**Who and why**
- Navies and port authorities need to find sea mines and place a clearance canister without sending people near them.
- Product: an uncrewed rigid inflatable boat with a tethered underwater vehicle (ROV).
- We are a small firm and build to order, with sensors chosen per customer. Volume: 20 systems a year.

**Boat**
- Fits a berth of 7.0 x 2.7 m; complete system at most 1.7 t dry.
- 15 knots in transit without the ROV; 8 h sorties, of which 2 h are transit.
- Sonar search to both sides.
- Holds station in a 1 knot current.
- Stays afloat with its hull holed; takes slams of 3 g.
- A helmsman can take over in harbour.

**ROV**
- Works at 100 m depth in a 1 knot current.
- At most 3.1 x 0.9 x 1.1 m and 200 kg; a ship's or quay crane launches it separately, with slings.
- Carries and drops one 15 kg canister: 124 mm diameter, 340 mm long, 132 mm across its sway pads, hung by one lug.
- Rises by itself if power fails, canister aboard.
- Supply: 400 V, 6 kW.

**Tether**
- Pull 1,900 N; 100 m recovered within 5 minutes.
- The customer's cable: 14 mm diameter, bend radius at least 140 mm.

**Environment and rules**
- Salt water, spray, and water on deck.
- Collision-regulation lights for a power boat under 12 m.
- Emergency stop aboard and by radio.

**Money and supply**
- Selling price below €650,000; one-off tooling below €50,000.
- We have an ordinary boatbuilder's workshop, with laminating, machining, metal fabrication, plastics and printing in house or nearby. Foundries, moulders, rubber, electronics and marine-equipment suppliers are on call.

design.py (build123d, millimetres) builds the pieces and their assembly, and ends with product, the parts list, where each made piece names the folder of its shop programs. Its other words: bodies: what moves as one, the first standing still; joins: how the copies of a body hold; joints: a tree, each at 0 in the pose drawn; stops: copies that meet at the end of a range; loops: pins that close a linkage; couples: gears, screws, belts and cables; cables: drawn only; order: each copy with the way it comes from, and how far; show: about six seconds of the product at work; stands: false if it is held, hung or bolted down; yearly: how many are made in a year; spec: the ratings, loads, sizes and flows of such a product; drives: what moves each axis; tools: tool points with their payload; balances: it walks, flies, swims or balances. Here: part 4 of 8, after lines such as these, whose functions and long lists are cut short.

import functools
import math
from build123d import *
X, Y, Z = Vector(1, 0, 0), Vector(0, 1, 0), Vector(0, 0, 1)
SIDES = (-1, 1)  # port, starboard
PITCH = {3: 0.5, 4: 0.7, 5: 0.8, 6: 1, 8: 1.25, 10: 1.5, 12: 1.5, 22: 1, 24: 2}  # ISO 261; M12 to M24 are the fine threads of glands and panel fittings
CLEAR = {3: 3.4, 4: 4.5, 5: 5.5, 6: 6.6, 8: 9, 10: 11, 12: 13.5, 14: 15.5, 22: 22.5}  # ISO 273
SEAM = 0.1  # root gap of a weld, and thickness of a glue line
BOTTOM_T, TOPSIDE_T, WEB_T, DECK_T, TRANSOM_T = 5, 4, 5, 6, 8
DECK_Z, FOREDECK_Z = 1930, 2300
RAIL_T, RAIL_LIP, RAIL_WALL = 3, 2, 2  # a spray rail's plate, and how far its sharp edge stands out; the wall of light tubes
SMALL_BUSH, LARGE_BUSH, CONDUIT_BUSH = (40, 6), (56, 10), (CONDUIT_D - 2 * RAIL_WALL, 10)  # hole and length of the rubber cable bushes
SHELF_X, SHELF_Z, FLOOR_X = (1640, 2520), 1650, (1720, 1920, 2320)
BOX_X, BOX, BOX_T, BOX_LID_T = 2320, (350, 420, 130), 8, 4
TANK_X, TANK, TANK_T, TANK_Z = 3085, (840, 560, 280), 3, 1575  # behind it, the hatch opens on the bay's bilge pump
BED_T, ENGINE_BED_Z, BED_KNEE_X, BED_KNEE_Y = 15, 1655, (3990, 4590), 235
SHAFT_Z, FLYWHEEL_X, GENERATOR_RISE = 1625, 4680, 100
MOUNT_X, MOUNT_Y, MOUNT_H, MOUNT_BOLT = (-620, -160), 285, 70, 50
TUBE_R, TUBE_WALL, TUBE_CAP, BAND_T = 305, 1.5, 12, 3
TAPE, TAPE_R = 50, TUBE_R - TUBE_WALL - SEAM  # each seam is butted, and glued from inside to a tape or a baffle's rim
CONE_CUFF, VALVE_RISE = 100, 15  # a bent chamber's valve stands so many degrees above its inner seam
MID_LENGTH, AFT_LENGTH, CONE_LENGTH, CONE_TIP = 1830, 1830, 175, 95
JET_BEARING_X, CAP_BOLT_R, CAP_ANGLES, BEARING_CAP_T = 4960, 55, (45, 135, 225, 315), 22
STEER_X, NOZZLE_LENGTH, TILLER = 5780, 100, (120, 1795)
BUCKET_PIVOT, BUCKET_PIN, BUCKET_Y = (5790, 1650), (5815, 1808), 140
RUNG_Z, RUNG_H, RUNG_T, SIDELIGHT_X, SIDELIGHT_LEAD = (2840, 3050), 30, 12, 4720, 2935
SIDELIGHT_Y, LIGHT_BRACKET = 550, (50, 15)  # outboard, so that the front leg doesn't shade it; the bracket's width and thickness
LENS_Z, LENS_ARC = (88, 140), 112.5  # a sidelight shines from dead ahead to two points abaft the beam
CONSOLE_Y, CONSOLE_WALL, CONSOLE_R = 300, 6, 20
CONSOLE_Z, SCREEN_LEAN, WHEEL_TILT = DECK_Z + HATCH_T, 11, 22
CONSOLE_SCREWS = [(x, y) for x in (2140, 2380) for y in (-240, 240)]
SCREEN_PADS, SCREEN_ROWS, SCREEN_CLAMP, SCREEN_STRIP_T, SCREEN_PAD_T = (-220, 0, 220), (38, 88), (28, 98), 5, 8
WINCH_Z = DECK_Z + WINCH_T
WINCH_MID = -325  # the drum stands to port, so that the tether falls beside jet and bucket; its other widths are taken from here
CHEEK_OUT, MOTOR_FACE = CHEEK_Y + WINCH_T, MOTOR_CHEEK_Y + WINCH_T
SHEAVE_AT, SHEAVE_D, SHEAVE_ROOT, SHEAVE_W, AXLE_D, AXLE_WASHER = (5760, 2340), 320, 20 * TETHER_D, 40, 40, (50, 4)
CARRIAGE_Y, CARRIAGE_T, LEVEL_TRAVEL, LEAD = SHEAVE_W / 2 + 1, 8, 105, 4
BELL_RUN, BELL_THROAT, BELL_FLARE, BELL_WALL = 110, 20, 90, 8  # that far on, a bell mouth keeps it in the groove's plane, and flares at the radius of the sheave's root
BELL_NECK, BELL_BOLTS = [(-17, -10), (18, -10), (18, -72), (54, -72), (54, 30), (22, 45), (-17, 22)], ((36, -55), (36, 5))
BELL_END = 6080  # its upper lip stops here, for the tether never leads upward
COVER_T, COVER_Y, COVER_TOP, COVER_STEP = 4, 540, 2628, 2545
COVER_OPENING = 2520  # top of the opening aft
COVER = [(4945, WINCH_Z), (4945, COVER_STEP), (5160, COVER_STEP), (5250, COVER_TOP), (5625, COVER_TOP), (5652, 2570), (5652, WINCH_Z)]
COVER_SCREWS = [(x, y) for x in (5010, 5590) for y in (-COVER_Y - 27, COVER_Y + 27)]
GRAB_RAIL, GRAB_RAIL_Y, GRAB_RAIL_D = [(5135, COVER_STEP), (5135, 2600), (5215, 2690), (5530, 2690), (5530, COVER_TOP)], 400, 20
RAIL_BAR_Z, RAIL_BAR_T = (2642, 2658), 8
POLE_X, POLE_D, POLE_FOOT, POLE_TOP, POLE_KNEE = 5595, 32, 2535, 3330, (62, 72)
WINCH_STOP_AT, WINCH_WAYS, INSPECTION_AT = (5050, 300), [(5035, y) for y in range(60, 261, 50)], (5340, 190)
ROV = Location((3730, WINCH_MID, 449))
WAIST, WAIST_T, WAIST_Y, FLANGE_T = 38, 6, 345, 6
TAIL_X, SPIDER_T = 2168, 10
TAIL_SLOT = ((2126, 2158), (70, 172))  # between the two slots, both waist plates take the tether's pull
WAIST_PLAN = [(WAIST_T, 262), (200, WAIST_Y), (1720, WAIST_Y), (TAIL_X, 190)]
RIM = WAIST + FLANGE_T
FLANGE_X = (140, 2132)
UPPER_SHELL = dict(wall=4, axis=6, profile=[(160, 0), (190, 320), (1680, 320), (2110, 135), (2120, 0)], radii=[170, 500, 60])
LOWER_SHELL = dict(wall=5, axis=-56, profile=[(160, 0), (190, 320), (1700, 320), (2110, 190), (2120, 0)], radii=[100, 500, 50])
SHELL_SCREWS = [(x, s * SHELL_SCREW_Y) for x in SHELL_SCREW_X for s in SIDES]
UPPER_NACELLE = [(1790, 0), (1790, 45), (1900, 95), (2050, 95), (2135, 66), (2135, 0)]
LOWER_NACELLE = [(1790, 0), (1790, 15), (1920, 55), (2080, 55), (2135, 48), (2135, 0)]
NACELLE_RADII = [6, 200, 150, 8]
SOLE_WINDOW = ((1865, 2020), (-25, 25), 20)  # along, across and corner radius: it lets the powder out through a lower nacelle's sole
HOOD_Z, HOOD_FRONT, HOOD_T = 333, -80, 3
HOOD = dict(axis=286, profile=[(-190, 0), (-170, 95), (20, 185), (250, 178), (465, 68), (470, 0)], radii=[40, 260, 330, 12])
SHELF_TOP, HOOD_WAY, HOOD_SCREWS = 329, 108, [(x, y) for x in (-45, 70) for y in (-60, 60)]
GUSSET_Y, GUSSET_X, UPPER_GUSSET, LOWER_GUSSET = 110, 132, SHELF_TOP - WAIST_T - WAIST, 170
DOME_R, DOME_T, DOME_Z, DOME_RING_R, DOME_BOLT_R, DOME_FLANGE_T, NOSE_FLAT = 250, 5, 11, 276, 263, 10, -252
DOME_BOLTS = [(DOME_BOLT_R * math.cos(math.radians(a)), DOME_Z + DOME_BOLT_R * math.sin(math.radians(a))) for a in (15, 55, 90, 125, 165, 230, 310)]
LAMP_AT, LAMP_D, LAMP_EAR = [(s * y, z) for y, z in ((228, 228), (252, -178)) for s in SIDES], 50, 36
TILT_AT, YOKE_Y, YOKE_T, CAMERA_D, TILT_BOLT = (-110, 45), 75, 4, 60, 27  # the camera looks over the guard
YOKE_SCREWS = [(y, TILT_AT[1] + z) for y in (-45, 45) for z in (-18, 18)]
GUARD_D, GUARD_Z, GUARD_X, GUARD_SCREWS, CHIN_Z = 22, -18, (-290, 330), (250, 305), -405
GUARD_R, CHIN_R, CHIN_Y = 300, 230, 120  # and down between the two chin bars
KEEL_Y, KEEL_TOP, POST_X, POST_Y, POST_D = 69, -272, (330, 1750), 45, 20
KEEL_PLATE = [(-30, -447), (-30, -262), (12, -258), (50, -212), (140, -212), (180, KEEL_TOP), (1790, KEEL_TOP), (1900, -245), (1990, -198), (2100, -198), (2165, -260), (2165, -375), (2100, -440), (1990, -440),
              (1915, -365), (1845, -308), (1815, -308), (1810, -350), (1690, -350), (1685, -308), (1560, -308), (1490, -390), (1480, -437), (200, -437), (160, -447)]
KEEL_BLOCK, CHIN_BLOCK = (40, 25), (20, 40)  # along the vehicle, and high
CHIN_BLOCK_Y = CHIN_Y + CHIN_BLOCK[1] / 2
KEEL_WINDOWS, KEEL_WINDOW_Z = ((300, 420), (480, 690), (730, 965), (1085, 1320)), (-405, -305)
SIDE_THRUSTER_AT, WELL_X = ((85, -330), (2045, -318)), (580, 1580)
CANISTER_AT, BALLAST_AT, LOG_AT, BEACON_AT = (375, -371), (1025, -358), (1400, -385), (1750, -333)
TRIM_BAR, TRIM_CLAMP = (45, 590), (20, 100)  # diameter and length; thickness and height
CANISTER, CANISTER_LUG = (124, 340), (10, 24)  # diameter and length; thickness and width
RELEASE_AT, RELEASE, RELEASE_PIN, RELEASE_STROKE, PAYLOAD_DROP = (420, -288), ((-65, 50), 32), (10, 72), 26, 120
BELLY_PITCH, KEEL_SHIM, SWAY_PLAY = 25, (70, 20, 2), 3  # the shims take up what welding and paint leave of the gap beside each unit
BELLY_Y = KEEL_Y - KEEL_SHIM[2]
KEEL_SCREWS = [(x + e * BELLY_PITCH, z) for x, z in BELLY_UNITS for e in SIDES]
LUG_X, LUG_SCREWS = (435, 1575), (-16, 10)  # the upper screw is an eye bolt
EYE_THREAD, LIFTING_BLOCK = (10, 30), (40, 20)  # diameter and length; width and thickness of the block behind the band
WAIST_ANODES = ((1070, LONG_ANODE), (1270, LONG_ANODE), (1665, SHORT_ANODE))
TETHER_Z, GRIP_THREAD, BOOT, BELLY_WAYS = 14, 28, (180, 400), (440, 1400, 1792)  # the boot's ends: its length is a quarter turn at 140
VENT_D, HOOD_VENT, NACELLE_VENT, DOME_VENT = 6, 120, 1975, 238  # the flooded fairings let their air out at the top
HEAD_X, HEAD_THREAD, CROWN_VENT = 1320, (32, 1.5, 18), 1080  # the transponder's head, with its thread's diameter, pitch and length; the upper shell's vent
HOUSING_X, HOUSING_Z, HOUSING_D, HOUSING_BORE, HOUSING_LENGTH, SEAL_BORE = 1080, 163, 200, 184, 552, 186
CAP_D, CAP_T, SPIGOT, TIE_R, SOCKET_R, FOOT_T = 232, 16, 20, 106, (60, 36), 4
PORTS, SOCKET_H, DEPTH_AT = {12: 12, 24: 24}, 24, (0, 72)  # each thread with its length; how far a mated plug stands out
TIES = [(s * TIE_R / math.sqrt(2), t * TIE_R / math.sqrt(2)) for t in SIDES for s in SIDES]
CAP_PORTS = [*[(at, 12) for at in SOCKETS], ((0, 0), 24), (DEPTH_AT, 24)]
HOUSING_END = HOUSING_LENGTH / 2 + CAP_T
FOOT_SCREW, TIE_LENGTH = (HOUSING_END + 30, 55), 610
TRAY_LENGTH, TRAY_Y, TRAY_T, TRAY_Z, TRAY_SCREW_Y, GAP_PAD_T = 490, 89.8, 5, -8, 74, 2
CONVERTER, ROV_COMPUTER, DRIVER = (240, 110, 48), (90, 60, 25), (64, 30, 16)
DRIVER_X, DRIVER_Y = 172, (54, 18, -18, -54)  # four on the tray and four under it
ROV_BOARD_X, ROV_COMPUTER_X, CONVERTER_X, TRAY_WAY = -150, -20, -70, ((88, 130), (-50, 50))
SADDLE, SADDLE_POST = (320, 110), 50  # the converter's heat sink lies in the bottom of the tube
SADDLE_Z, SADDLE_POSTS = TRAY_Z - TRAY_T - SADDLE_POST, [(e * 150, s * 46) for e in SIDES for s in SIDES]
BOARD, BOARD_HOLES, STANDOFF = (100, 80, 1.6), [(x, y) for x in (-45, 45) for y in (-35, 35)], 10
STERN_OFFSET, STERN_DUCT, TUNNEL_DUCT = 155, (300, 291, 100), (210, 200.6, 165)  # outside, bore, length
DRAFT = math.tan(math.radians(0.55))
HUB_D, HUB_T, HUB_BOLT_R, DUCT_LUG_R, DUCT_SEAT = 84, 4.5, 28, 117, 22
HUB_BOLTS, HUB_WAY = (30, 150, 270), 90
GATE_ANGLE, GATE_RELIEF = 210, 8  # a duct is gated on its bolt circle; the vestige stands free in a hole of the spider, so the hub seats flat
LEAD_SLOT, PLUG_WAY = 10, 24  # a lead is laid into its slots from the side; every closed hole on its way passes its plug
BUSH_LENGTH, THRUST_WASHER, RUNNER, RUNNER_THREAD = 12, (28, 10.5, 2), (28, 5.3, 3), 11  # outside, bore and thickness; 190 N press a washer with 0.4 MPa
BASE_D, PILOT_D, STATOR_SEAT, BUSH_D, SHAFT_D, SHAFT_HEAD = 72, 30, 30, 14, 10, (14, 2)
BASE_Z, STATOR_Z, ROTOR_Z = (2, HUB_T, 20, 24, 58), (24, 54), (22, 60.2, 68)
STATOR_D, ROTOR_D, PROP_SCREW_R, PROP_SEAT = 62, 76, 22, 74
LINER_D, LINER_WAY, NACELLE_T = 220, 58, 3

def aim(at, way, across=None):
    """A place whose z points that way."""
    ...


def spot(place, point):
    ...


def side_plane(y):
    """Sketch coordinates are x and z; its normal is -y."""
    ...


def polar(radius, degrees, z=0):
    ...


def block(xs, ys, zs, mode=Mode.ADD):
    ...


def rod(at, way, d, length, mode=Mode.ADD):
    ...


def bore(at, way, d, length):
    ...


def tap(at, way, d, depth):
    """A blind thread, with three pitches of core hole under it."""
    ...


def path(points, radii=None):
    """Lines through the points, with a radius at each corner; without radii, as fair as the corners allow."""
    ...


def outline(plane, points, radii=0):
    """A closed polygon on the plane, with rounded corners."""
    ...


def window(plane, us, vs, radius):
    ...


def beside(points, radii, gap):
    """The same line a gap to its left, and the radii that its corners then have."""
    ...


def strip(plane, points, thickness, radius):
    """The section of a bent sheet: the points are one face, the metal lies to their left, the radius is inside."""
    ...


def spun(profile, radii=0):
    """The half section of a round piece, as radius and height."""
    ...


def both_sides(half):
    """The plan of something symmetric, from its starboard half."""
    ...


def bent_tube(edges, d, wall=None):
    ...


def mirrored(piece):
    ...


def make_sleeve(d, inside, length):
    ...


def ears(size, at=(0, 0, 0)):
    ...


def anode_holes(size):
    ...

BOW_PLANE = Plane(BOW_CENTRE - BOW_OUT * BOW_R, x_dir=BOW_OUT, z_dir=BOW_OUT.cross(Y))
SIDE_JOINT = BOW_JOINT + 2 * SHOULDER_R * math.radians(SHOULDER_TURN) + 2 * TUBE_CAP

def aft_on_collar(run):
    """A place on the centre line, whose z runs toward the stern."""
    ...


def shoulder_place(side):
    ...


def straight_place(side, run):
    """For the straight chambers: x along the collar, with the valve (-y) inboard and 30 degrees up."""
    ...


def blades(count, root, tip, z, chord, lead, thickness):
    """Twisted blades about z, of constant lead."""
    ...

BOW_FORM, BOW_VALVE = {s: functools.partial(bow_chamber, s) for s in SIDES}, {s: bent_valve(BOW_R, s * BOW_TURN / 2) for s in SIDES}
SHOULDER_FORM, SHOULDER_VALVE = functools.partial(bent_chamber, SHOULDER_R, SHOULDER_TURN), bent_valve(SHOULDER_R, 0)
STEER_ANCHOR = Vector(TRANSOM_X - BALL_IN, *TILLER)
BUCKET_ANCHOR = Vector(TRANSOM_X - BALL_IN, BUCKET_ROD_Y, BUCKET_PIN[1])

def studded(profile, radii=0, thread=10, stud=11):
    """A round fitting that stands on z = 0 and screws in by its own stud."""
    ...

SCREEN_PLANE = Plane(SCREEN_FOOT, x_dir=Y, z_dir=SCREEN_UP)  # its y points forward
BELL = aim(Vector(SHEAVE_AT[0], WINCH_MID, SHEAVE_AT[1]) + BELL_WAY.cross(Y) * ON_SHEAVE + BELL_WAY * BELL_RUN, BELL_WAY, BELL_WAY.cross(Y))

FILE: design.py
def make_bell_mouth():
    """The origin is in its throat, and z runs out with the tether. Its neck lies between the carriage plates."""
    bend, throat = SHEAVE_ROOT / 2, BELL_THROAT / 2
    centre, start = Vector(throat + bend, 0), -4
    wall = lambda radius, degrees: centre + polar(radius, 180 - degrees)
    with BuildPart() as bell:
        with BuildSketch(Plane.XZ):
            with BuildLine():
                for radius in (bend, bend - BELL_WALL):
                    ThreePointArc(*[wall(radius, a) for a in (start, BELL_FLARE / 2, BELL_FLARE)])
                Line(wall(bend, start), wall(bend - BELL_WALL, start))
                TangentArc(wall(bend, BELL_FLARE), wall(bend - BELL_WALL, BELL_FLARE), tangent=polar(1, 90 - BELL_FLARE))
            make_face()
        revolve(axis=Axis.Z)
        split(bisect_by=Plane(BELL.inverse() * aim(X * BELL_END, -X)))
        with BuildPart():
            extrude(outline(side_plane(CARRIAGE_Y), BELL_NECK, 4), 2 * CARRIAGE_Y, -Y)
            revolve(spun([(0, -20), (throat + 6, -20), (throat + 2, 0), (throat + 6, 25), (throat + 12, 48), (0, 48)]), Axis.Z, mode=Mode.SUBTRACT)
        for x, z in BELL_BOLTS:
            bore((x, -CARRIAGE_Y, z), Y, CLEAR[8], 2 * CARRIAGE_Y)
    return bell.part


def make_cover():
    with BuildPart() as cover:
        extrude(strip(side_plane(COVER_Y), COVER[::-1], COVER_T, 8), 2 * COVER_Y, -Y)
        extrude(window(Plane.YZ.offset(COVER[-1][0] - COVER_T), (WINCH_MID - CHEEK_OUT - 10, WINCH_MID + MOTOR_FACE + 10), (DECK_Z - 30, COVER_OPENING), 20), COVER_T, X, mode=Mode.SUBTRACT)  # for cheeks, carriage and tether
        for x, z in (GRAB_RAIL[0], GRAB_RAIL[-1]):
            for s in SIDES:
                bore((x, s * GRAB_RAIL_Y, z), -Z, CLEAR[8], COVER_T)
        bore((*WINCH_STOP_AT, COVER_STEP), -Z, CLEAR[22], COVER_T)
        bore((POLE_X, 0, COVER_TOP), -Z, POLE_D + 2 * SEAM, COVER_T)
    return cover.part


@functools.cache
def make_cover_side(side):
    if side < 0:
        return mirrored(make_cover_side(1))
    with BuildPart() as wall:
        extrude(strip(Plane.YZ.offset(COVER[0][0]), [(COVER_Y, 2700), (COVER_Y, WINCH_Z), (COVER_Y + 45, WINCH_Z)], COVER_T, 4), COVER[-1][0] - COVER[0][0], X)
        extrude(outline(side_plane(COVER_Y), COVER, [0, 12, 8, 12, 12, 12, 0]), 50, Y, mode=Mode.INTERSECT)
        for at in COVER_SCREWS[1::2]:
            bore((*at, WINCH_Z), Z, CLEAR[6], COVER_T)
    return wall.part


def grab_rail_path():
    return path([(x, 0, z) for x, z in GRAB_RAIL], 30)


def make_grab_rail():
    with BuildPart() as rail:
        add(bent_tube(grab_rail_path(), GRAB_RAIL_D))
        for x, z in (GRAB_RAIL[0], GRAB_RAIL[-1]):
            tap((x, 0, z), Z, 8, 16)
    return rail.part


def make_rail_bar():
    """It ties the legs of a grab rail, under its top."""
    _, (knee_x, knee_z), (top_x, top_z), (aft, _), _ = GRAB_RAIL
    (low, high), lean, clear = RAIL_BAR_Z, (top_x - knee_x) / (top_z - knee_z), GRAB_RAIL_D / 2 + SEAM / 2
    front = lambda z: (knee_x + (z - knee_z) * lean + clear * math.hypot(1, lean), z)
    with BuildPart() as bar:
        extrude(outline(side_plane(RAIL_BAR_T / 2), [front(low), (aft - clear, low), (aft - clear, high), front(high)]), RAIL_BAR_T, -Y)
    return bar.part


def make_pole():
    with BuildPart() as pole:
        rod((0, 0, 0), Z, POLE_D, POLE_TOP - WEB_T - POLE_FOOT)
    return pole.part


def make_pole_step():
    """It spans the cover, and holds the pole's heel."""
    with BuildPart() as step:
        extrude(window(Plane.XY, (POLE_X - 50, COVER[-1][0] - COVER_T - SEAM), (SEAM - COVER_Y, COVER_Y - SEAM), 3), WEB_T, Z)
        bore((POLE_X, 0, 0), Z, POLE_D + 2 * SEAM, WEB_T)
    return step.part


def make_pole_cap():
    with BuildPart() as cap:
        extrude(window(Plane.XY, (-22, 52), (-22, 22), 18), WEB_T, -Z)
        bore((32, 0, 0), -Z, 10.5, WEB_T)  # for the halyard of flag and day shapes
    return cap.part


def make_pole_knee():
    """It stands behind the pole, on the cover's shoulder."""
    x, (reach, rise), (shoulder, eave) = POLE_X + POLE_D / 2, POLE_KNEE, COVER[-3:-1]
    with BuildPart() as knee:
        extrude(outline(side_plane(WEB_T / 2), [(x, COVER_TOP), shoulder, eave, (x + reach, eave[1]), (x + reach, eave[1] + 20), (x + 10, COVER_TOP + rise), (x, COVER_TOP + rise)]), WEB_T, -Y)
    return knee.part


# ROV frame

STERN_AT = [(y * STERN_OFFSET, z * STERN_OFFSET) for z in (1, -1) for y in SIDES]
STERN_PLACES = [aim((TAIL_X + SPIDER_T, y, z), X, Y * math.copysign(1, -z)) for y, z in STERN_AT]  # each cable leaves toward the waist
SIDE_PLACES = [aim((x, -KEEL_Y - WAIST_T - DUCT_SEAT, z), Y, -X) for x, z in SIDE_THRUSTER_AT]
WELL_PLACES = [aim((x, 0, WAIST + DUCT_SEAT), -Z, Y * s) for x, s in zip(WELL_X, (1, -1))]
THRUSTER_PLACES = [*STERN_PLACES, *SIDE_PLACES, *WELL_PLACES]
DUCT_LUGS = (80, 200, 320)


def lug_screws(place):
    return [spot(place, polar(DUCT_LUG_R, a, DUCT_SEAT)) for a in DUCT_LUGS]


def foot_screws():
    return [Vector(HOUSING_X + e * FOOT_SCREW[0], s * FOOT_SCREW[1], WAIST) for e in SIDES for s in SIDES]


def make_waist_plate(upper):
    """Its top is z = 0."""
    cut = lambda xs, ys: extrude(window(Plane.XY, xs, ys, 12), WAIST_T, -Z, mode=Mode.SUBTRACT)
    with BuildPart() as plate:
        extrude(outline(Plane.XY, both_sides(WAIST_PLAN), [0, 40, 40, 0, 0, 40, 40, 0]), WAIST_T, -Z)
        for x in WELL_X:
            bore((x, 0, 0), -Z, TUNNEL_DUCT[0] + (0.6 if upper else 14), WAIST_T)
        for s in SIDES:
            for x in (380, 710, 1040, 1370):
                cut((x, x + 290), sorted((s * 150, s * (270 if upper else 300))))
            cut((40, 115), sorted((s * 130, s * 225)))
            cut(TAIL_SLOT[0], sorted(s * y for y in TAIL_SLOT[1]))
        cut((30, 125), (-90, 90))
        cut((190, 300), (-200, 200))
        cut((830, 1330), (-110, 110))
        cut((1800, 2050), (-130, 130))
        if upper:
            cut((705, 740), (-115, 115))
            cut((1420, 1455), (-115, 115))
            for at, d in [*[(p, 6) for p in foot_screws()], *[(p, 5) for place in WELL_PLACES for p in lug_screws(place)]]:
                bore((at.X, at.Y, 0), -Z, d, WAIST_T)
        for at in SHELL_SCREWS:
            bore((*at, 0), -Z, 5, WAIST_T)
        for x in POST_X:
            for s in SIDES:
                bore((x, s * POST_Y, 0), -Z, POST_D + 2 * SEAM, WAIST_T)
    return plate.part


def anode_screws():
    return [x + at.X for x, size in WAIST_ANODES for at in anode_holes(size)]


@functools.cache
def make_waist_band(side):
    if side < 0:
        return mirrored(make_waist_band(1))
    (a, b, c, d), inner = WAIST_PLAN, WAIST - WAIST_T
    ends = [Vector(*p) + (Vector(*q) - Vector(*p)).normalized() * 4 for p, q in ((d, c), (a, b))]
    with BuildPart() as band:
        extrude(strip(Plane.XY.offset(-inner), [(ends[0].X, ends[0].Y), c, b, (ends[1].X, ends[1].Y)], WAIST_T, 34), 2 * inner, Z)
        for x, z in [*[(x, GUARD_Z) for x in GUARD_SCREWS], *[(x, LUG_SCREWS[0]) for x in LUG_X], *[(x, 0) for x in anode_screws()]]:
            bore((x, WAIST_Y, z), -Y, 6, WAIST_T)
        for x in LUG_X:
            bore((x, WAIST_Y, LUG_SCREWS[1]), -Y, CLEAR[EYE_THREAD[0]], WAIST_T)
    return band.part


def lamp_screw(y, z):
    return y, z - math.copysign(LAMP_EAR, -z)


def dome_ring(x, inside, thickness, hole):
    """The ring round the dome, flat at the bottom to clear the side thruster."""
    rod((x, 0, DOME_Z), X, 2 * DOME_RING_R, thickness)
    block((x, x + thickness), (-200, 200), (-300, NOSE_FLAT), Mode.SUBTRACT)
    if inside:
        bore((x, 0, DOME_Z), X, 2 * inside, thickness)
    for at in DOME_BOLTS:
        bore((x, *at), X, hole, thickness)


def make_nose_plate():
    with BuildPart() as plate:
        block((0, WAIST_T), (-GUSSET_Y - 15, GUSSET_Y + 15), (200, SHELF_TOP - WAIST_T))
        for y, z in LAMP_AT:
            extrude(window(Plane.YZ, (y - 40, y + 40), sorted((z - math.copysign(50, z), z + math.copysign(50, z))), 25), WAIST_T, X)
        dome_ring(0, 0, WAIST_T, 6)
        for y, z in LAMP_AT:
            bore((0, y, z), X, LAMP_D + 0.4, WAIST_T)
            bore((0, *lamp_screw(y, z)), X, 5, WAIST_T)
        for at in YOKE_SCREWS:
            bore((0, *at), X, 6, WAIST_T)
        bore((0, 0, DOME_VENT), X, 2 * VENT_D, WAIST_T)
        for z, d, beside_z in ((150, 130, 98), (-135, 150, -95)):
            bore((0, 0, z), X, d, WAIST_T)
            for s in SIDES:
                bore((0, s * 165, beside_z), X, 70, WAIST_T)
    return plate.part


def make_gusset(height, holes):
    with BuildPart() as gusset:
        extrude(window(side_plane(WAIST_T / 2), (WAIST_T, GUSSET_X), (0, height), 0), WAIST_T, -Y)
        for k in range(holes):
            bore((70, -WAIST_T, height * (k + 0.5) / holes), Y, 56, 2 * WAIST_T)
    return gusset.part

def make_sonar_shelf():
    with BuildPart() as shelf:
        extrude(window(Plane.XY.offset(SHELF_TOP), (HOOD_FRONT + 4, GUSSET_X + 3), (-GUSSET_Y - 15, GUSSET_Y + 15), 15), WAIST_T, -Z)
        for at in HOOD_SCREWS:
            bore((*at, SHELF_TOP), -Z, CLEAR[6], WAIST_T)
        bore((HOOD_WAY, 0, SHELF_TOP), -Z, SMALL_BUSH[0], WAIST_T)
    return shelf.part


def make_spider():
    with BuildPart() as spider:
        with BuildSketch(Plane.YZ.offset(TAIL_X)):
            RectangleRounded(2 * WAIST_PLAN[-1][1], 2 * WAIST, 6)
            for angle in (45, 135):
                Rectangle(2 * math.sqrt(2) * STERN_OFFSET, 44, rotation=angle)
            with Locations(STERN_AT):
                Circle(HUB_D / 2)
        extrude(amount=SPIDER_T)
        bore((TAIL_X, 0, TETHER_Z), X, 24, SPIDER_T)
        for place in STERN_PLACES:
            bore(place.position, -X, RUNNER[0] + 4, SPIDER_T)
            extrude(place * lead_slot(0, HUB_BOLT_R), SPIDER_T, -X, mode=Mode.SUBTRACT)
            for a in HUB_BOLTS:
                bore(spot(place, polar(HUB_BOLT_R, a)), -X, CLEAR[5], SPIDER_T)
            for a in (GATE_ANGLE, 180 - GATE_ANGLE):  # so the plate may be welded in with either face aft
                bore(spot(place, polar(HUB_BOLT_R, a)), -X, GATE_RELIEF, SPIDER_T)
    return spider.part


def make_post():
    """It passes through both waist plates, so that they bear the keel together."""
    with BuildPart() as post:
        rod((0, 0, 0), Z, POST_D, WAIST - KEEL_TOP)
        tap((0, 0, 0), Z, 8, 20)
    return post.part


def make_keel_plate():
    with BuildPart() as plate:
        extrude(outline(side_plane(WAIST_T / 2), KEEL_PLATE, 5), WAIST_T, -Y)
        for xs in KEEL_WINDOWS:
            extrude(window(side_plane(WAIST_T / 2), xs, KEEL_WINDOW_Z, 15), WAIST_T, -Y, mode=Mode.SUBTRACT)
        for place in SIDE_PLACES:
            for at in lug_screws(place):
                rod((at.X, -WAIST_T / 2, at.Z), Y, 22, WAIST_T)
            for at, d in [(place.position, TUNNEL_DUCT[0] + 0.6), *[(p, 5) for p in lug_screws(place)]]:
                bore((at.X, -WAIST_T, at.Z), Y, d, 2 * WAIST_T)
        for x, z in KEEL_SCREWS:
            bore((x, -WAIST_T, z), Y, CLEAR[6], 2 * WAIST_T)
    return plate.part


def make_keel_block():
    with BuildPart() as bar:
        block((-KEEL_BLOCK[0] / 2, KEEL_BLOCK[0] / 2), (-KEEL_Y, KEEL_Y), (-KEEL_BLOCK[1], 0))
        for s in SIDES:
            bore((0, s * POST_Y, 0), -Z, CLEAR[8], KEEL_BLOCK[1])
    return bar.part


def make_chin_block():
    with BuildPart() as bar:
        block((0, CHIN_BLOCK[0]), (-CHIN_BLOCK_Y, CHIN_BLOCK_Y), (-CHIN_BLOCK[1] / 2, CHIN_BLOCK[1] / 2))
        for s in SIDES:
            bore((0, s * CHIN_Y, 0), X, GUARD_D + 0.5, CHIN_BLOCK[0])
    return bar.part


def guard_path():
    y = WAIST_Y + GUARD_D / 2
    return path([(GUARD_X[1], -y, GUARD_Z), (GUARD_X[0], -y, GUARD_Z), (GUARD_X[0], y, GUARD_Z), (GUARD_X[1], y, GUARD_Z)], GUARD_R)


def make_guard():
    with BuildPart() as guard:
        add(bent_tube(guard_path(), GUARD_D))
        for x in GUARD_SCREWS:
            bore((x, -400, GUARD_Z), Y, CLEAR[6], 800)
    return guard.part


def chin_bar_path():
    """From under the guard's bend into the chin block."""
    x = GUARD_X[0] + GUARD_R - math.sqrt(GUARD_R ** 2 - (CHIN_Y + GUARD_R - WAIST_Y - GUARD_D / 2) ** 2)
    return path([(x, 0, GUARD_Z - GUARD_D / 2 - SEAM), (x, 0, CHIN_Z), (KEEL_PLATE[0][0] - 2, 0, CHIN_Z)], CHIN_R)


def make_chin_bar():
    return bent_tube(chin_bar_path(), GUARD_D, RAIL_WALL)


def make_lug():
    with BuildPart() as lug:
        extrude(window(Plane.XY, (-19, 19), (-125, 28), 17), WAIST_T, Z)
        for y, d in zip(LUG_SCREWS, (6, EYE_THREAD[0])):
            bore((0, y, 0), Z, CLEAR[d], WAIST_T)
        bore((0, -103, 0), Z, 18, WAIST_T)
    return lug.part


def make_lifting_block():
    """Behind the waist band, it takes the eye bolt's thread and leads the lift into both waist plates."""
    (width, thickness), half = LIFTING_BLOCK, WAIST - WAIST_T
    with BuildPart() as pad:
        extrude(window(Plane.XY, (-width / 2, width / 2), (-half, half), 2), thickness, -Z)
        for y, d in zip(LUG_SCREWS, (CLEAR[6], EYE_THREAD[0])):
            bore((0, y, 0), -Z, d, thickness)
    return pad.part


# ROV shells


def shell_form(shell, wall=0):
    """The whole round body of which a shell is the part above its rim."""
    points, radii = beside(shell["profile"], shell["radii"], -wall)
    points[0], points[-1] = (points[0][0], 0), (points[-1][0], 0)
    with BuildPart() as form:
        revolve(outline(side_plane(0), [(x, shell["axis"] - r) for x, r in points], [0, *radii, 0]), Axis((0, 0, shell["axis"]), X))
    return form.part


def make_shell(shell):
    """Crown up; the lower shell is turned over."""
    with BuildPart() as half:
        add(shell_form(shell))
        add(shell_form(shell, shell["wall"]), mode=Mode.SUBTRACT)
        split(bisect_by=Plane.XY.offset(RIM + SEAM))
        for x, y, d in shell_holes(shell):
            bore((x, y, RIM), Z, d, 400)
    return half.part


def shell_holes(shell):
    posts = [(x, s * POST_Y, POST_D + 4) for x in POST_X for s in SIDES] + [(x, 0, PLUG_WAY) for x in BELLY_WAYS]
    return [(x, 0, TUNNEL_DUCT[0]) for x in WELL_X] + (posts if shell is LOWER_SHELL else [(HEAD_X, 0, SMALL_BUSH[0]), (CROWN_VENT, 0, 2 * VENT_D)])


def make_shell_flange():
    with BuildPart() as flange:
        extrude(outline(Plane.XY, both_sides(WAIST_PLAN), [0, 40, 40, 0, 0, 40, 40, 0]), FLANGE_T, Z)
        block(FLANGE_X, (-400, 400), (0, FLANGE_T), Mode.INTERSECT)
        extrude(outline(Plane.XY, both_sides([(200, 140), (340, 294), (1690, 294), (2095, 115)]), 40), FLANGE_T, Z, mode=Mode.SUBTRACT)
        for at in SHELL_SCREWS:
            bore((*at, 0), Z, CLEAR[5], FLANGE_T)
    return flange.part


@functools.cache
def make_nacelle(upper, side):
    if side < 0:
        return mirrored(make_nacelle(upper, 1))
    profile, shell = (UPPER_NACELLE, UPPER_SHELL) if upper else (LOWER_NACELLE, LOWER_SHELL)
    plane, axis = Plane((0, STERN_OFFSET, STERN_OFFSET), x_dir=X, z_dir=Y + Z), Axis((0, STERN_OFFSET, STERN_OFFSET), X)
    inner, radii = beside(profile, NACELLE_RADII, -NACELLE_T)
    with BuildPart() as nacelle:
        revolve(outline(plane, profile, [0, *NACELLE_RADII, 0]), axis)
        hollow = revolve(outline(plane, inner, [0, *radii, 0]), axis, mode=Mode.PRIVATE)
        add(hollow if upper else hollow - shell_form(shell, -SEAM - NACELLE_T), mode=Mode.SUBTRACT)  # the lower one meets its shell at a flat angle, and lies on it with a sole
        add(shell_form(shell, -SEAM), mode=Mode.SUBTRACT)
        bore((profile[-1][0], STERN_OFFSET, STERN_OFFSET), -X, 12, NACELLE_T)  # it floods
        if upper:
            bore((NACELLE_VENT, STERN_OFFSET, STERN_OFFSET), Z, VENT_D, 100)
        else:
            outward = axis.position - Z * shell["axis"]
            extrude(window(Plane(Z * shell["axis"], x_dir=X, z_dir=outward), *SOLE_WINDOW), outward.length + 5 * NACELLE_T, outward.normalized(), mode=Mode.SUBTRACT)
    return nacelle.part


def make_hood():
    with BuildPart() as hood:
        add(shell_form(HOOD))
        add(shell_form(HOOD, HOOD_T), mode=Mode.SUBTRACT)
        block((HOOD_FRONT, 500), (-200, 200), (HOOD_Z + SEAM, 500), Mode.INTERSECT)
        bore((HOOD_VENT, 0, HOOD_Z), Z, VENT_D, 200)
    return hood.part


def make_hood_floor():
    with BuildPart() as floor:
        extrude(shell_form(HOOD) & Face.make_rect(2000, 2000, Plane.XY.offset(HOOD_Z)), HOOD_Z - SHELF_TOP, -Z)
        block((-300, HOOD_FRONT), (-200, 200), (SHELF_TOP, HOOD_Z), Mode.SUBTRACT)
        for at in HOOD_SCREWS:
            bore((*at, HOOD_Z), -Z, CLEAR[6], HOOD_Z - SHELF_TOP)
        bore((HOOD_WAY, 0, HOOD_Z), -Z, 24, HOOD_Z - SHELF_TOP)
    return floor.part


def make_forward_sonar():
    with BuildPart() as sonar:
        extrude(window(Plane.YZ.offset(HOOD_FRONT - 2), (-75, 75), (HOOD_Z, HOOD_Z + 62), [0, 0, 25, 25]), 167, X)
        extrude(outline(side_plane(105), [(HOOD_FRONT - 1, 275), (HOOD_FRONT - 1, 425), (-112, 420), (-122, 385), (-112, 275)], 8), 210, -Y)
        for at in HOOD_SCREWS:
            bore((*at, HOOD_Z), Z, 6, 14)
    return sonar.part


def dome_form(wall=0):
    """Crown up, with its rim on z = 0."""
    with BuildPart() as form:
        with Locations((0, 0, -15)):
            Sphere(DOME_R - wall, rotation=(90, 0, -90))
    return form.part


def make_dome():
    with BuildPart() as dome:
        add(dome_form())
        add(dome_form(DOME_T), mode=Mode.SUBTRACT)
        split(bisect_by=Plane.XY.offset(SEAM))
    return dome.part


def make_dome_flange():
    with BuildPart() as flange:
        dome_ring(-DOME_FLANGE_T, DOME_R - 15, DOME_FLANGE_T, CLEAR[6])
    return flange.part


def make_clamp_ring():
    with BuildPart() as ring:
        dome_ring(-DOME_FLANGE_T - WAIST_T, DOME_R + 1, WAIST_T, CLEAR[6])
    return ring.part


def make_lamp():
    """It shines along z; z = 0 is the face of the nose plate."""
    with BuildPart() as lamp:
        revolve(spun([(0, -125), (12, -125), (LAMP_D / 2, -105), (LAMP_D / 2, 0), (28, 0), (28, 22), (22, 22), (22, 18), (0, 18)]), Axis.Z)
        extrude(window(Plane.XY, (0, LAMP_EAR + 8), (-8, 8), 7), 4, Z)
        bore((LAMP_EAR, 0, 0), Z, CLEAR[5], 4)
    return lamp.part


# Camera tilt


def make_yoke():
    x, z = TILT_AT
    with BuildPart() as yoke:
        extrude(strip(Plane.XY.offset(z - 32), [(x - 36, -YOKE_Y - YOKE_T), (0, -YOKE_Y - YOKE_T), (0, YOKE_Y + YOKE_T), (x - 36, YOKE_Y + YOKE_T)], YOKE_T, 5), 64, Z)
        for at in YOKE_SCREWS:
            bore((0, *at), -X, CLEAR[6], YOKE_T)
        bore((x, -YOKE_Y, z), -Y, 16, YOKE_T)
        bore((x, YOKE_Y, z), Y, 20.2, YOKE_T)
        for s in SIDES:
            bore((x + s * TILT_BOLT, YOKE_Y, z), Y, 4, YOKE_T)
    return yoke.part


def make_tilt_drive():
    with BuildPart() as drive:
        revolve(spun([(0, 3), (10, 3), (10, 0), (22, 0), (22, -80), (0, -80)], [0, 0, 0, 0, 6, 0]), Axis.Z)
        extrude(window(Plane.XY, (-TILT_BOLT - 7, TILT_BOLT + 7), (-9, 9), 8), 4, -Z)
        rod((0, 0, -45), Y, 36, 75)
        bore((0, 0, 3), -Z, 12.1, 30)
        for s in SIDES:
            bore((s * TILT_BOLT, 0, 0), -Z, CLEAR[4], 4)
    return drive.part


def make_tilt_output():
    with BuildPart() as output:
        rod((0, 0, -26), Z, 12, 60)
        block((-6, 6), (5, 6), (12, 34), Mode.SUBTRACT)
    return output.part


CRADLE_Y, CRADLE_SCREWS = YOKE_Y - 8, ((55, 17), (0, CAMERA_D / 2 + 12))
TILT_SHOULDER = 15
PIN_Y = YOKE_Y + YOKE_T + 2.2 - TILT_SHOULDER  # where the pin seats on the cradle
INSERTS = {6: (10, 8), 10: (14, 18)}  # thread inside: thread outside, and length


def make_insert(d):
    return make_sleeve(INSERTS[d][0], d, INSERTS[d][1])


def make_cradle():
    """The origin is on the tilt axis, which is y."""
    with BuildPart() as cradle:
        rod((-30, 0, 0), X, CAMERA_D + 24, 60)
        rod((0, -PIN_Y, 0), Y, 34, PIN_Y + CRADLE_Y)
        bore((-40, 0, 0), X, CAMERA_D + 0.3, 80)
        bore((0, CRADLE_Y, 0), -Y, 12.2, 26)
        block((-7, 7), (CRADLE_Y - 26, CRADLE_Y - 1), (5.15, 7))  # on the shaft's flat
        bore((0, -PIN_Y, 0), Y, INSERTS[10][0] - 1, INSERTS[10][1] + 2)
        for y, z in CRADLE_SCREWS:
            bore((0, y, 0), Z, CLEAR[6], z)
            bore((0, y, z), -Z, INSERTS[6][0] - 1, INSERTS[6][1] + 2)
    return cradle.part


def make_camera():
    with BuildPart() as camera:
        revolve(outline(Plane.XY, [(-66, 0), (-66, 22), (-70, 22), (-70, 34), (-30, 34), (-30, CAMERA_D / 2), (50, CAMERA_D / 2), (55, 10), (55, 0)]), Axis.X)
    return camera.part


# Thrusters: z runs with the flow, from the face of the hub


def lead_slot(inner, outer):
    """Between two radii, on the side where the lead leaves the motor."""
    with BuildSketch() as slot:
        SlotCenterPoint(polar((inner + outer) / 2, HUB_WAY), polar(outer, HUB_WAY), LEAD_SLOT)
    return slot.face()


def duct_body(duct, widest):
    """Shroud, hub and four arms. The mould parts at the hub's floor, and outside where the shroud is widest."""
    (r, s, length), hub, pocket, pilot, back = (duct[0] / 2, duct[1] / 2, duct[2]), BASE_D / 2 + 4.5, BASE_D / 2 + 0.3, PILOT_D / 2 + 0.1, BASE_Z[2]
    revolve(spun([(s + 2, 0), (r - widest * DRAFT, 0), (r, widest), (r - (length - widest) * DRAFT, length), (s + (length - HUB_T) * DRAFT, length), (s, HUB_T)], [1, 1, 0, 1, 1, 0]), Axis.Z)
    revolve(spun([(pilot + 0.1, 0), (hub - 0.1, 0), (hub, HUB_T), (hub - 0.3, back), (pocket + 0.3, back), (pocket, HUB_T), (pilot, HUB_T)]), Axis.Z)
    arm = outline(Plane.YZ.offset(hub - 2), [(-1.8, 0), (1.8, 0), (2.2, HUB_T), (1.2, back), (-1.2, back), (-2.2, HUB_T)])
    for k in range(4):
        add(Solid.extrude(arm, X * (s + 5.2 - hub)).rotate(Axis.Z, 45 + 90 * k))
    extrude(lead_slot(0, HUB_BOLT_R), HUB_T, Z, taper=-1, mode=Mode.SUBTRACT)
    for a in HUB_BOLTS:
        bore(polar(HUB_BOLT_R, a), Z, CLEAR[5], HUB_T)


def make_stern_duct():
    with BuildPart() as duct:
        duct_body(STERN_DUCT, HUB_T)
    return duct.part


def make_tunnel_duct():
    with BuildPart() as duct:
        duct_body(TUNNEL_DUCT, DUCT_SEAT)
        for a in DUCT_LUGS:
            extrude(window(Plane.XY.offset(DUCT_SEAT), (TUNNEL_DUCT[0] / 2 - 2.5, DUCT_LUG_R + 9), (-11, 11), [0, 8, 8, 0]).rotate(Axis.Z, a), -HUB_T, taper=1)
            bore(polar(DUCT_LUG_R, a), Z, CLEAR[5], DUCT_SEAT)
    return duct.part


def base_profile():
    pilot, flange, back, shoulder, end = BASE_Z
    return [(PILOT_D / 2 - 0.6, pilot), (PILOT_D / 2 - 0.1, pilot + 0.5), (PILOT_D / 2 - 0.1, flange), (BASE_D / 2 - 0.5, flange), (BASE_D / 2, flange + 0.5), (BASE_D / 2, back - 0.5), (BASE_D / 2 - 0.5, back),
            (STATOR_SEAT / 2 + 3, back), (STATOR_SEAT / 2 + 3, shoulder), (STATOR_SEAT / 2 - 0.02, shoulder), (STATOR_SEAT / 2 - 0.02, end - 0.5), (STATOR_SEAT / 2 - 0.52, end)]


def make_motor_base():
    with BuildPart() as base:
        revolve(spun([(BUSH_D / 2, BASE_Z[0]), *base_profile(), (BUSH_D / 2, BASE_Z[-1])]), Axis.Z)
        extrude(lead_slot(HUB_BOLT_R, BASE_D), BASE_Z[2], Z, mode=Mode.SUBTRACT)
        for a in HUB_BOLTS:
            bore(polar(HUB_BOLT_R, a), Z, 5, BASE_Z[2])
    return base.part


def make_stator():
    with BuildPart() as stator:
        with BuildSketch(Plane.XY.offset(STATOR_Z[0])):
            Circle(STATOR_D / 2)
            Circle(STATOR_SEAT / 2, mode=Mode.SUBTRACT)
            with PolarLocations(STATOR_D / 2 - 4, 12):
                Rectangle(14, 2.5, mode=Mode.SUBTRACT)
        extrude(amount=STATOR_Z[1] - STATOR_Z[0])
    return stator.part


def make_rotor():
    mouth, floor, end = ROTOR_Z
    with BuildPart() as rotor:
        revolve(spun([(STATOR_D / 2 + 0.6, mouth), (ROTOR_D / 2, mouth), (ROTOR_D / 2, end), (SHAFT_D / 2, end), (SHAFT_D / 2, floor), (STATOR_D / 2 + 0.6, floor)]), Axis.Z)
        for s in SIDES:
            bore((s * PROP_SCREW_R, 0, floor), Z, 4, end - floor)
    return rotor.part


SHAFT_END, SHAFT_TOP = BASE_Z[0] - THRUST_WASHER[2] - 0.2, ROTOR_Z[2] + SHAFT_HEAD[1]


def shaft_profile():
    run, seat = SHAFT_D / 2 - 0.02, SHAFT_D / 2 + 0.015
    return [(run - 0.5, SHAFT_END), (run, SHAFT_END + 0.5), (run, ROTOR_Z[1]), (seat, ROTOR_Z[1] + 0.3), (seat, ROTOR_Z[2]), (SHAFT_HEAD[0] / 2, ROTOR_Z[2]), (SHAFT_HEAD[0] / 2, SHAFT_TOP)]


def make_thruster_shaft():
    """Astern, the runner that is screwed to its end bears on one thrust washer; ahead, the rotor bears on the other."""
    with BuildPart() as shaft:
        revolve(spun([(0, SHAFT_END), *shaft_profile(), (0, SHAFT_TOP)]), Axis.Z)
        tap((0, 0, SHAFT_END), Z, 5, RUNNER_THREAD)
    return shaft.part


def make_thruster_bush():
    """A plain bush to ISO 3547, drawn free; it is pressed in flush with z = 0."""
    inside, r = SHAFT_D / 2 + 0.06, BUSH_D / 2 + 0.02
    with BuildPart() as bush:
        revolve(spun([(inside, -BUSH_LENGTH), (r - 0.4, -BUSH_LENGTH), (r, 0.8 - BUSH_LENGTH), (r, 0), (inside, 0)]), Axis.Z)
    return bush.part


def make_thrust_washer():
    """Grooves lead water across its running face."""
    d, _, thickness = THRUST_WASHER
    with BuildPart() as washer:
        add(make_sleeve(*THRUST_WASHER))
        with BuildSketch(Plane.XY.offset(thickness)):
            with PolarLocations(d / 3, 4):
                Rectangle(d / 2, 1.5)
        extrude(amount=-0.5, mode=Mode.SUBTRACT)
    return washer.part


@functools.cache
def make_propeller(duct, hand=1):
    if hand < 0:
        return mirrored(make_propeller(duct))
    tip = duct[1] / 2 - 2
    with BuildPart() as propeller:
        revolve(spun([(0, 28), (HUB_D / 2, 28), (HUB_D / 2, 78), (22, 100), (0, 104)], [0, 0, 25, 25, 0]), Axis.Z)
        add(blades(4, HUB_D / 2 - 10, tip, 52, 0.68 * tip, 1.4 * tip, 6))
        bore((0, 0, 0), Z, ROTOR_D + 0.4, ROTOR_Z[2])
        bore((0, 0, 0), Z, SHAFT_HEAD[0] + 1, SHAFT_TOP + 0.5)
        for s in SIDES:
            bore((s * PROP_SCREW_R, 0, ROTOR_Z[2]), Z, CLEAR[4], 40)
            bore((s * PROP_SCREW_R, 0, PROP_SEAT), Z, 9, 40)
    return propeller.part


UPPER_LINER, LOWER_LINER = (WAIST + HUB_T, 302, 5), (-236, WAIST + DUCT_SEAT - TUNNEL_DUCT[2] + 20, 6.1)  # from, to, wall


def make_liner(span):
    with BuildPart() as liner:
        add(make_sleeve(LINER_D, LINER_D - 2 * span[2], span[1] - span[0]))
        if span == UPPER_LINER:
            bore((0, 0, LINER_WAY), X, PLUG_WAY, LINER_D)
    return liner.part


# Pressure housing: z along its axis. Tray and all sockets are on the aft cap, so the tube slides off with nothing to unplug


def housing_bore():
    half, r = HOUSING_LENGTH / 2, SEAL_BORE / 2
    return [(r + 1, half), (r, half - 3), (r, half - SPIGOT - 4), (HOUSING_BORE / 2, half - SPIGOT - 5)]


def make_housing():
    half = HOUSING_LENGTH / 2
    with BuildPart() as housing:
        revolve(spun([(HOUSING_D / 2, -half), (HOUSING_D / 2, half), *housing_bore(), *[(r, -z) for r, z in housing_bore()[::-1]]]), Axis.Z)
    return housing.part


SEAL_GROOVE = (SEAL_BORE / 2 - 3.2, -13.5, -8)  # radius and ends, for a 4 mm cord squeezed by a fifth


def cap_profile():
    """z = 0 lies on the end of the tube."""
    r = SEAL_BORE / 2 - 0.04
    return [(r - 1, -SPIGOT), (r, -SPIGOT + 2), (r, 0), (CAP_D / 2 - 1, 0), (CAP_D / 2, 1), (CAP_D / 2, CAP_T - 1), (CAP_D / 2 - 1, CAP_T)]


def make_blind_cap():
    radius, a, b = SEAL_GROOVE
    with BuildPart() as cap:
        revolve(spun([(0, -SPIGOT), *cap_profile(), (0, CAP_T)]), Axis.Z)
        revolve(spun([(radius, a), (HOUSING_D / 2, a), (HOUSING_D / 2, b), (radius, b)]), Axis.Z, mode=Mode.SUBTRACT)
        for at in TIES:
            bore((*at, 0), Z, CLEAR[6], CAP_T)
    return cap.part


def make_end_cap():
    with BuildPart() as cap:
        add(make_blind_cap())
        for at, d in CAP_PORTS:
            bore((*at, CAP_T), -Z, d, PORTS[d] + 2 * PITCH[d])
            bore((*at, CAP_T), -Z, d - PITCH[d], CAP_T + SPIGOT)
        for s in SIDES:
            tap((s * TRAY_SCREW_Y, TRAY_Z + 14, -SPIGOT), Z, 5, 12)
    return cap.part


def make_wet_connector():
    """Socket and mated plug are drawn as one."""
    with BuildPart() as connector:
        revolve(spun([(0, -PORTS[12]), (6, -PORTS[12]), (6, 5.5), (8.4, 5.5), (8.4, SOCKET_H - 5), (5, SOCKET_H), (0, SOCKET_H)]), Axis.Z)
        with BuildSketch():
            RegularPolygon(7.5, 6, major_radius=False)
        extrude(amount=4)
    return connector.part


def make_o_ring():
    with BuildPart() as ring:
        Torus(91, 2)
    return ring.part


def make_penetrator():
    with BuildPart() as penetrator:
        revolve(spun([(0, -PORTS[24]), (12, -PORTS[24]), (12, 0), (17, 0), (17, 22), (11, 30), (0, 30)]), Axis.Z)
    return penetrator.part


def make_housing_foot():
    """x = 0 is the face of the cap, z = 0 the top of the waist."""
    top = HOUSING_Z - WAIST + TIES[0][1] + 10
    with BuildPart() as foot:
        extrude(strip(side_plane(90), [(0, top), (0, 0), (42, 0)], FOOT_T, 5), 180, -Y)
        for y, z in TIES[:2]:
            bore((0, y, HOUSING_Z - WAIST + z), X, CLEAR[6], FOOT_T)
        for s in SIDES:
            bore((FOOT_SCREW[0] - HOUSING_END, s * FOOT_SCREW[1], 0), Z, CLEAR[6], FOOT_T)
    return foot.part


TRAY_END = HOUSING_LENGTH / 2 - SPIGOT


def tray_board_holes():
    return [Vector(ROV_BOARD_X + x, y, TRAY_Z) for x, y in BOARD_HOLES]


def make_tray():
    """About the middle of the housing. Two tabs screw to the aft cap; its edges lie in the bore on gap pads, which pass the drivers' heat to the sea."""
    with BuildPart() as tray:
        extrude(strip(side_plane(TRAY_Y), [(TRAY_END - TRAY_LENGTH, TRAY_Z - TRAY_T), (TRAY_END, TRAY_Z - TRAY_T), (TRAY_END, TRAY_Z + 30)], TRAY_T, 8), 2 * TRAY_Y, -Y)
        block((TRAY_END - 25, TRAY_END), (-TRAY_SCREW_Y + 9, TRAY_SCREW_Y - 9), (-30, 30), Mode.SUBTRACT)
        for s in SIDES:
            block((TRAY_END - 25, TRAY_END), (s * (TRAY_SCREW_Y + 9), s * 100), (-30, 30), Mode.SUBTRACT)
            bore((TRAY_END, s * TRAY_SCREW_Y, TRAY_Z + 14), -X, CLEAR[5], TRAY_T)
        for at in tray_board_holes():
            bore(at, -Z, 3, TRAY_T)
        for at in ears(ROV_COMPUTER, (ROV_COMPUTER_X, 0, TRAY_Z)):
            bore(at, -Z, 4, TRAY_T)
        for x, y in SADDLE_POSTS:
            bore((CONVERTER_X + x, y, TRAY_Z), -Z, CLEAR[4], TRAY_T)
        extrude(window(Plane.XY.offset(TRAY_Z), *TRAY_WAY, 6), TRAY_T, -Z, mode=Mode.SUBTRACT)
    return tray.part


def make_gap_pad():
    """Drawn unsqueezed."""
    with BuildPart() as pad:
        block((TRAY_END - TRAY_LENGTH, TRAY_END - 25), (-GAP_PAD_T / 2, GAP_PAD_T / 2), (TRAY_Z - TRAY_T, TRAY_Z))
    return pad.part


def saddle_threads():
    return [*[(at.X, at.Y) for at in ears(CONVERTER)], *SADDLE_POSTS]


def make_heat_saddle():
    """The converter's baseplate is screwed to its flat; its round lies in the bore on thermal grease."""
    length, width = SADDLE
    with BuildPart() as sink:
        rod((-length / 2, 0, 0), X, HOUSING_BORE, length)
        block((-length / 2, length / 2), (-width / 2, width / 2), (-HOUSING_BORE, SADDLE_Z), Mode.INTERSECT)
        for at in saddle_threads():
            tap((*at, SADDLE_Z), -Z, 4, 8)
    return sink.part


def make_driver():
    with BuildPart() as driver:
        extrude(window(Plane.XY, (-DRIVER[0] / 2, DRIVER[0] / 2), (-DRIVER[1] / 2, DRIVER[1] / 2), 3), DRIVER[2], Z)
    return driver.part


def make_float(xs, section):
    with BuildPart() as block_of_foam:
        extrude(outline(Plane.YZ, section), (xs[1] - xs[0]) / 2, both=True)
    return block_of_foam.part


# Under the belly: each hangs between the keel plates on four screws


def belly_holes():
    for s in SIDES:
        for e in SIDES:
            tap((e * BELLY_PITCH, s * BELLY_Y, 0), Y * -s, 6, 14)


LUG_IN_RELEASE = CANISTER_AT[0] - RELEASE_AT[0]
RELEASE_TIP = LUG_IN_RELEASE - 16


def make_release():
    """Its pin crosses the slot for the canister's lug, and bears on both sides of it."""
    (xs, height), (d, length), (thickness, width) = RELEASE, RELEASE_PIN, CANISTER_LUG
    with BuildPart() as release:
        extrude(window(side_plane(BELLY_Y), xs, (-height / 2, height / 2), 3), 2 * BELLY_Y, -Y)
        block((LUG_IN_RELEASE - thickness / 2 - 1, LUG_IN_RELEASE + thickness / 2 + 1), (-width / 2 - 1, width / 2 + 1), (-height, height), Mode.SUBTRACT)
        bore((RELEASE_TIP, 0, 0), X, d + 0.1, length + RELEASE_STROKE)
        belly_holes()
    return release.part


def make_release_pin():
    with BuildPart() as pin:
        rod((RELEASE_TIP, 0, 0), X, *RELEASE_PIN)
        chamfer(pin.edges().filter_by(GeomType.CIRCLE).sort_by(Axis.X)[0], 1.5)
    return pin.part


def make_canister():
    """It hangs by the lug over its middle. Its back lies against the release, and four sway pads between the keel plates."""
    (d, length), (thickness, width), eye = CANISTER, CANISTER_LUG, RELEASE_AT[1] - CANISTER_AT[1]
    with BuildPart() as canister:
        revolve(window(Plane.XY, (-length / 2, length / 2), (0, d / 2), [0, 0, 25, 25]), Axis.X)
        for x in (-115, 75):
            add(aim((x - 15, 0, 0), X) * make_sleeve(d + 6, d - 24, 30))
            rod((x, SWAY_PLAY - KEEL_Y, 0), Y, 24, 2 * (KEEL_Y - SWAY_PLAY))
        block((-18, 90), (-20, 20), (0, eye - RELEASE[1] / 2 - 0.2))
        extrude(window(Plane.YZ, (-width / 2, width / 2), (0, eye + 14), [0, 0, 8, 8]), thickness / 2, both=True)
        bore((-thickness, 0, eye - 0.25), X, RELEASE_PIN[0] + 0.5, 2 * thickness)
    return canister.part


def make_trim_clamp():
    thickness, height = TRIM_CLAMP
    with BuildPart() as clamp:
        extrude(window(Plane.YZ.offset(-thickness / 2), (-BELLY_Y, BELLY_Y), (-height / 2, height / 2), 8), thickness, X)
        bore((-thickness, 0, 0), X, TRIM_BAR[0] + 0.6, 2 * thickness)
        bore((0, 0, 0), -Z, 10, height)
        for s in SIDES:
            tap((0, s * BELLY_Y, 0), Y * -s, 6, 14)
    return clamp.part


def make_trim_bar():
    """It slides in its clamps to level the vehicle."""
    with BuildPart() as bar:
        rod((-TRIM_BAR[1] / 2, 0, 0), X, *TRIM_BAR)
    return bar.part


def make_doppler_log():
    with BuildPart() as log:
        revolve(spun([(0, -64), (50, -60), (66, -42), (66, -25), (60, -22), (60, 50), (0, 50)]), Axis.Z)
        block((-38, 38), (-BELLY_Y, BELLY_Y), (-12, 12))
        belly_holes()
    return log.part


def make_beacon():
    """Its transducer stands apart, on the crown."""
    with BuildPart() as beacon:
        extrude(window(side_plane(BELLY_Y), (-62, 62), (-44, 24), 12), 2 * BELLY_Y, -Y)
        belly_holes()
    return beacon.part


def make_beacon_head():
    """It looks up at the boat; z = 0 is the top of its rubber bush."""
    d, _, length = HEAD_THREAD
    with BuildPart() as head:
        studded([(22, 0), (22, 4), (15, 4), (15, 16), (0, 16)], [0, 0, 1, 0, 10, 0], d, length)
    return head.part


def make_keel_shim():
    length, width, thickness = KEEL_SHIM
    with BuildPart() as shim:
        extrude(window(Plane.XY, (-length / 2, length / 2), (-width / 2, width / 2), 4), thickness, Z)
        for e in SIDES:
            bore((e * BELLY_PITCH, 0, 0), Z, CLEAR[6], thickness)
    return shim.part


def make_tether_grip():
    with BuildPart() as grip:
        revolve(spun([(7.2, -GRIP_THREAD), (12, -GRIP_THREAD), (12, 0), (26, 0), (26, 30), (21, 35), (21, 180), (7.2, 180)]), Axis.Z)
    return grip.part


def make_bend_boot():
    """Drawn straight; it bends with the tether."""
    start, end = BOOT
    with BuildPart() as boot:
        revolve(spun([(7.2, start), (19, start), (11, end), (7.2, end)]), Axis.Z)
    return boot.part


# Places

ENGINE = Location((FLYWHEEL_X, 0, SHAFT_Z))
CONTROL_BOX = Location((BOX_X, 0, SHELF_Z))
FUEL_TANK = Location((TANK_X, 0, TANK_Z))
CYLINDERS = [aim(STEER_ANCHOR, Z, X), aim(BUCKET_ANCHOR, -Y, X)]
ROD_EYES = [place * Pos(x - place.position.X, 0, 0) for place, x in zip(CYLINDERS, (STEER_X, BUCKET_PIN[0]))]
ON_JET_BEARING = aim((JET_BEARING_X, 0, SHAFT_Z), X, Y)
INSPECTION = Pos(*INSPECTION_AT, WINCH_Z)
MOUNTS = [Vector(FLYWHEEL_X + x, s * MOUNT_Y, ENGINE_BED_Z) for x in MOUNT_X for s in SIDES]
HOUSING = ROV * Location((HOUSING_X, 0, HOUSING_Z))
CAPS = [HOUSING * aim(X * e * HOUSING_LENGTH / 2, X * e, Y * e) for e in SIDES]
THRUSTERS = [ROV * place for place in THRUSTER_PLACES]
BASE_ENDS = [place * aim((0, 0, z), way) for place in THRUSTERS for z, way in ((BASE_Z[0], -Z), (BASE_Z[-1], Z))]
TILT = ROV * Location((TILT_AT[0], 0, TILT_AT[1]))
OVER = Rot(180, 0, 0)
DRIVERS = [Pos(DRIVER_X, 0, z) * turn * Pos(0, y, 0) for z, turn in ((TRAY_Z, Location()), (TRAY_Z - TRAY_T, OVER)) for y in DRIVER_Y]  # in the order of their sockets
HEAT_SINK = HOUSING * Pos(CONVERTER_X, 0, SADDLE_Z)
RELEASE_PLACE = ROV * Pos(RELEASE_AT[0], 0, RELEASE_AT[1])
CROWN = ROV * Pos(HEAD_X, 0, UPPER_SHELL["axis"] + UPPER_SHELL["profile"][1][1])
BOW_PLACE, AFT_TUBE = Location(BOW_PLANE), AFT_LENGTH - CONE_CUFF - CONE_LENGTH
CONE_JOINT = SIDE_JOINT + MID_LENGTH + AFT_TUBE
BAFFLES = [aft_on_collar(s * run) * OVER for run in (SIDE_JOINT + SEAM / 2, SIDE_JOINT + MID_LENGTH - TAPE / 2) for s in SIDES]
VALVES = [*[BOW_PLACE * OVER * BOW_VALVE[-s] for s in SIDES], *[shoulder_place(s) * OVER * SHOULDER_VALVE for s in SIDES],
          *[straight_place(s, run) * aim((length / 2, -TUBE_R, 0), -Y, X) for run, length in ((0, MID_LENGTH), (MID_LENGTH, AFT_TUBE)) for s in SIDES]]
CONSOLE_PADS = [Vector(*at, CONSOLE_Z + CONSOLE_WALL) for at in CONSOLE_SCREWS]

SIDELIGHTS = [Pos(SIDELIGHT_X, s * SIDELIGHT_Y, RUNG_Z[0] + RUNG_H / 2) * Rot(0, 0, -s * LENS_ARC / 2) for s in SIDES]
SCREEN_PAD_PLACES = [Location(SCREEN_PLANE) * Pos(y, -CONSOLE_WALL - SCREEN_PAD_T, 0) for y in SCREEN_PADS]
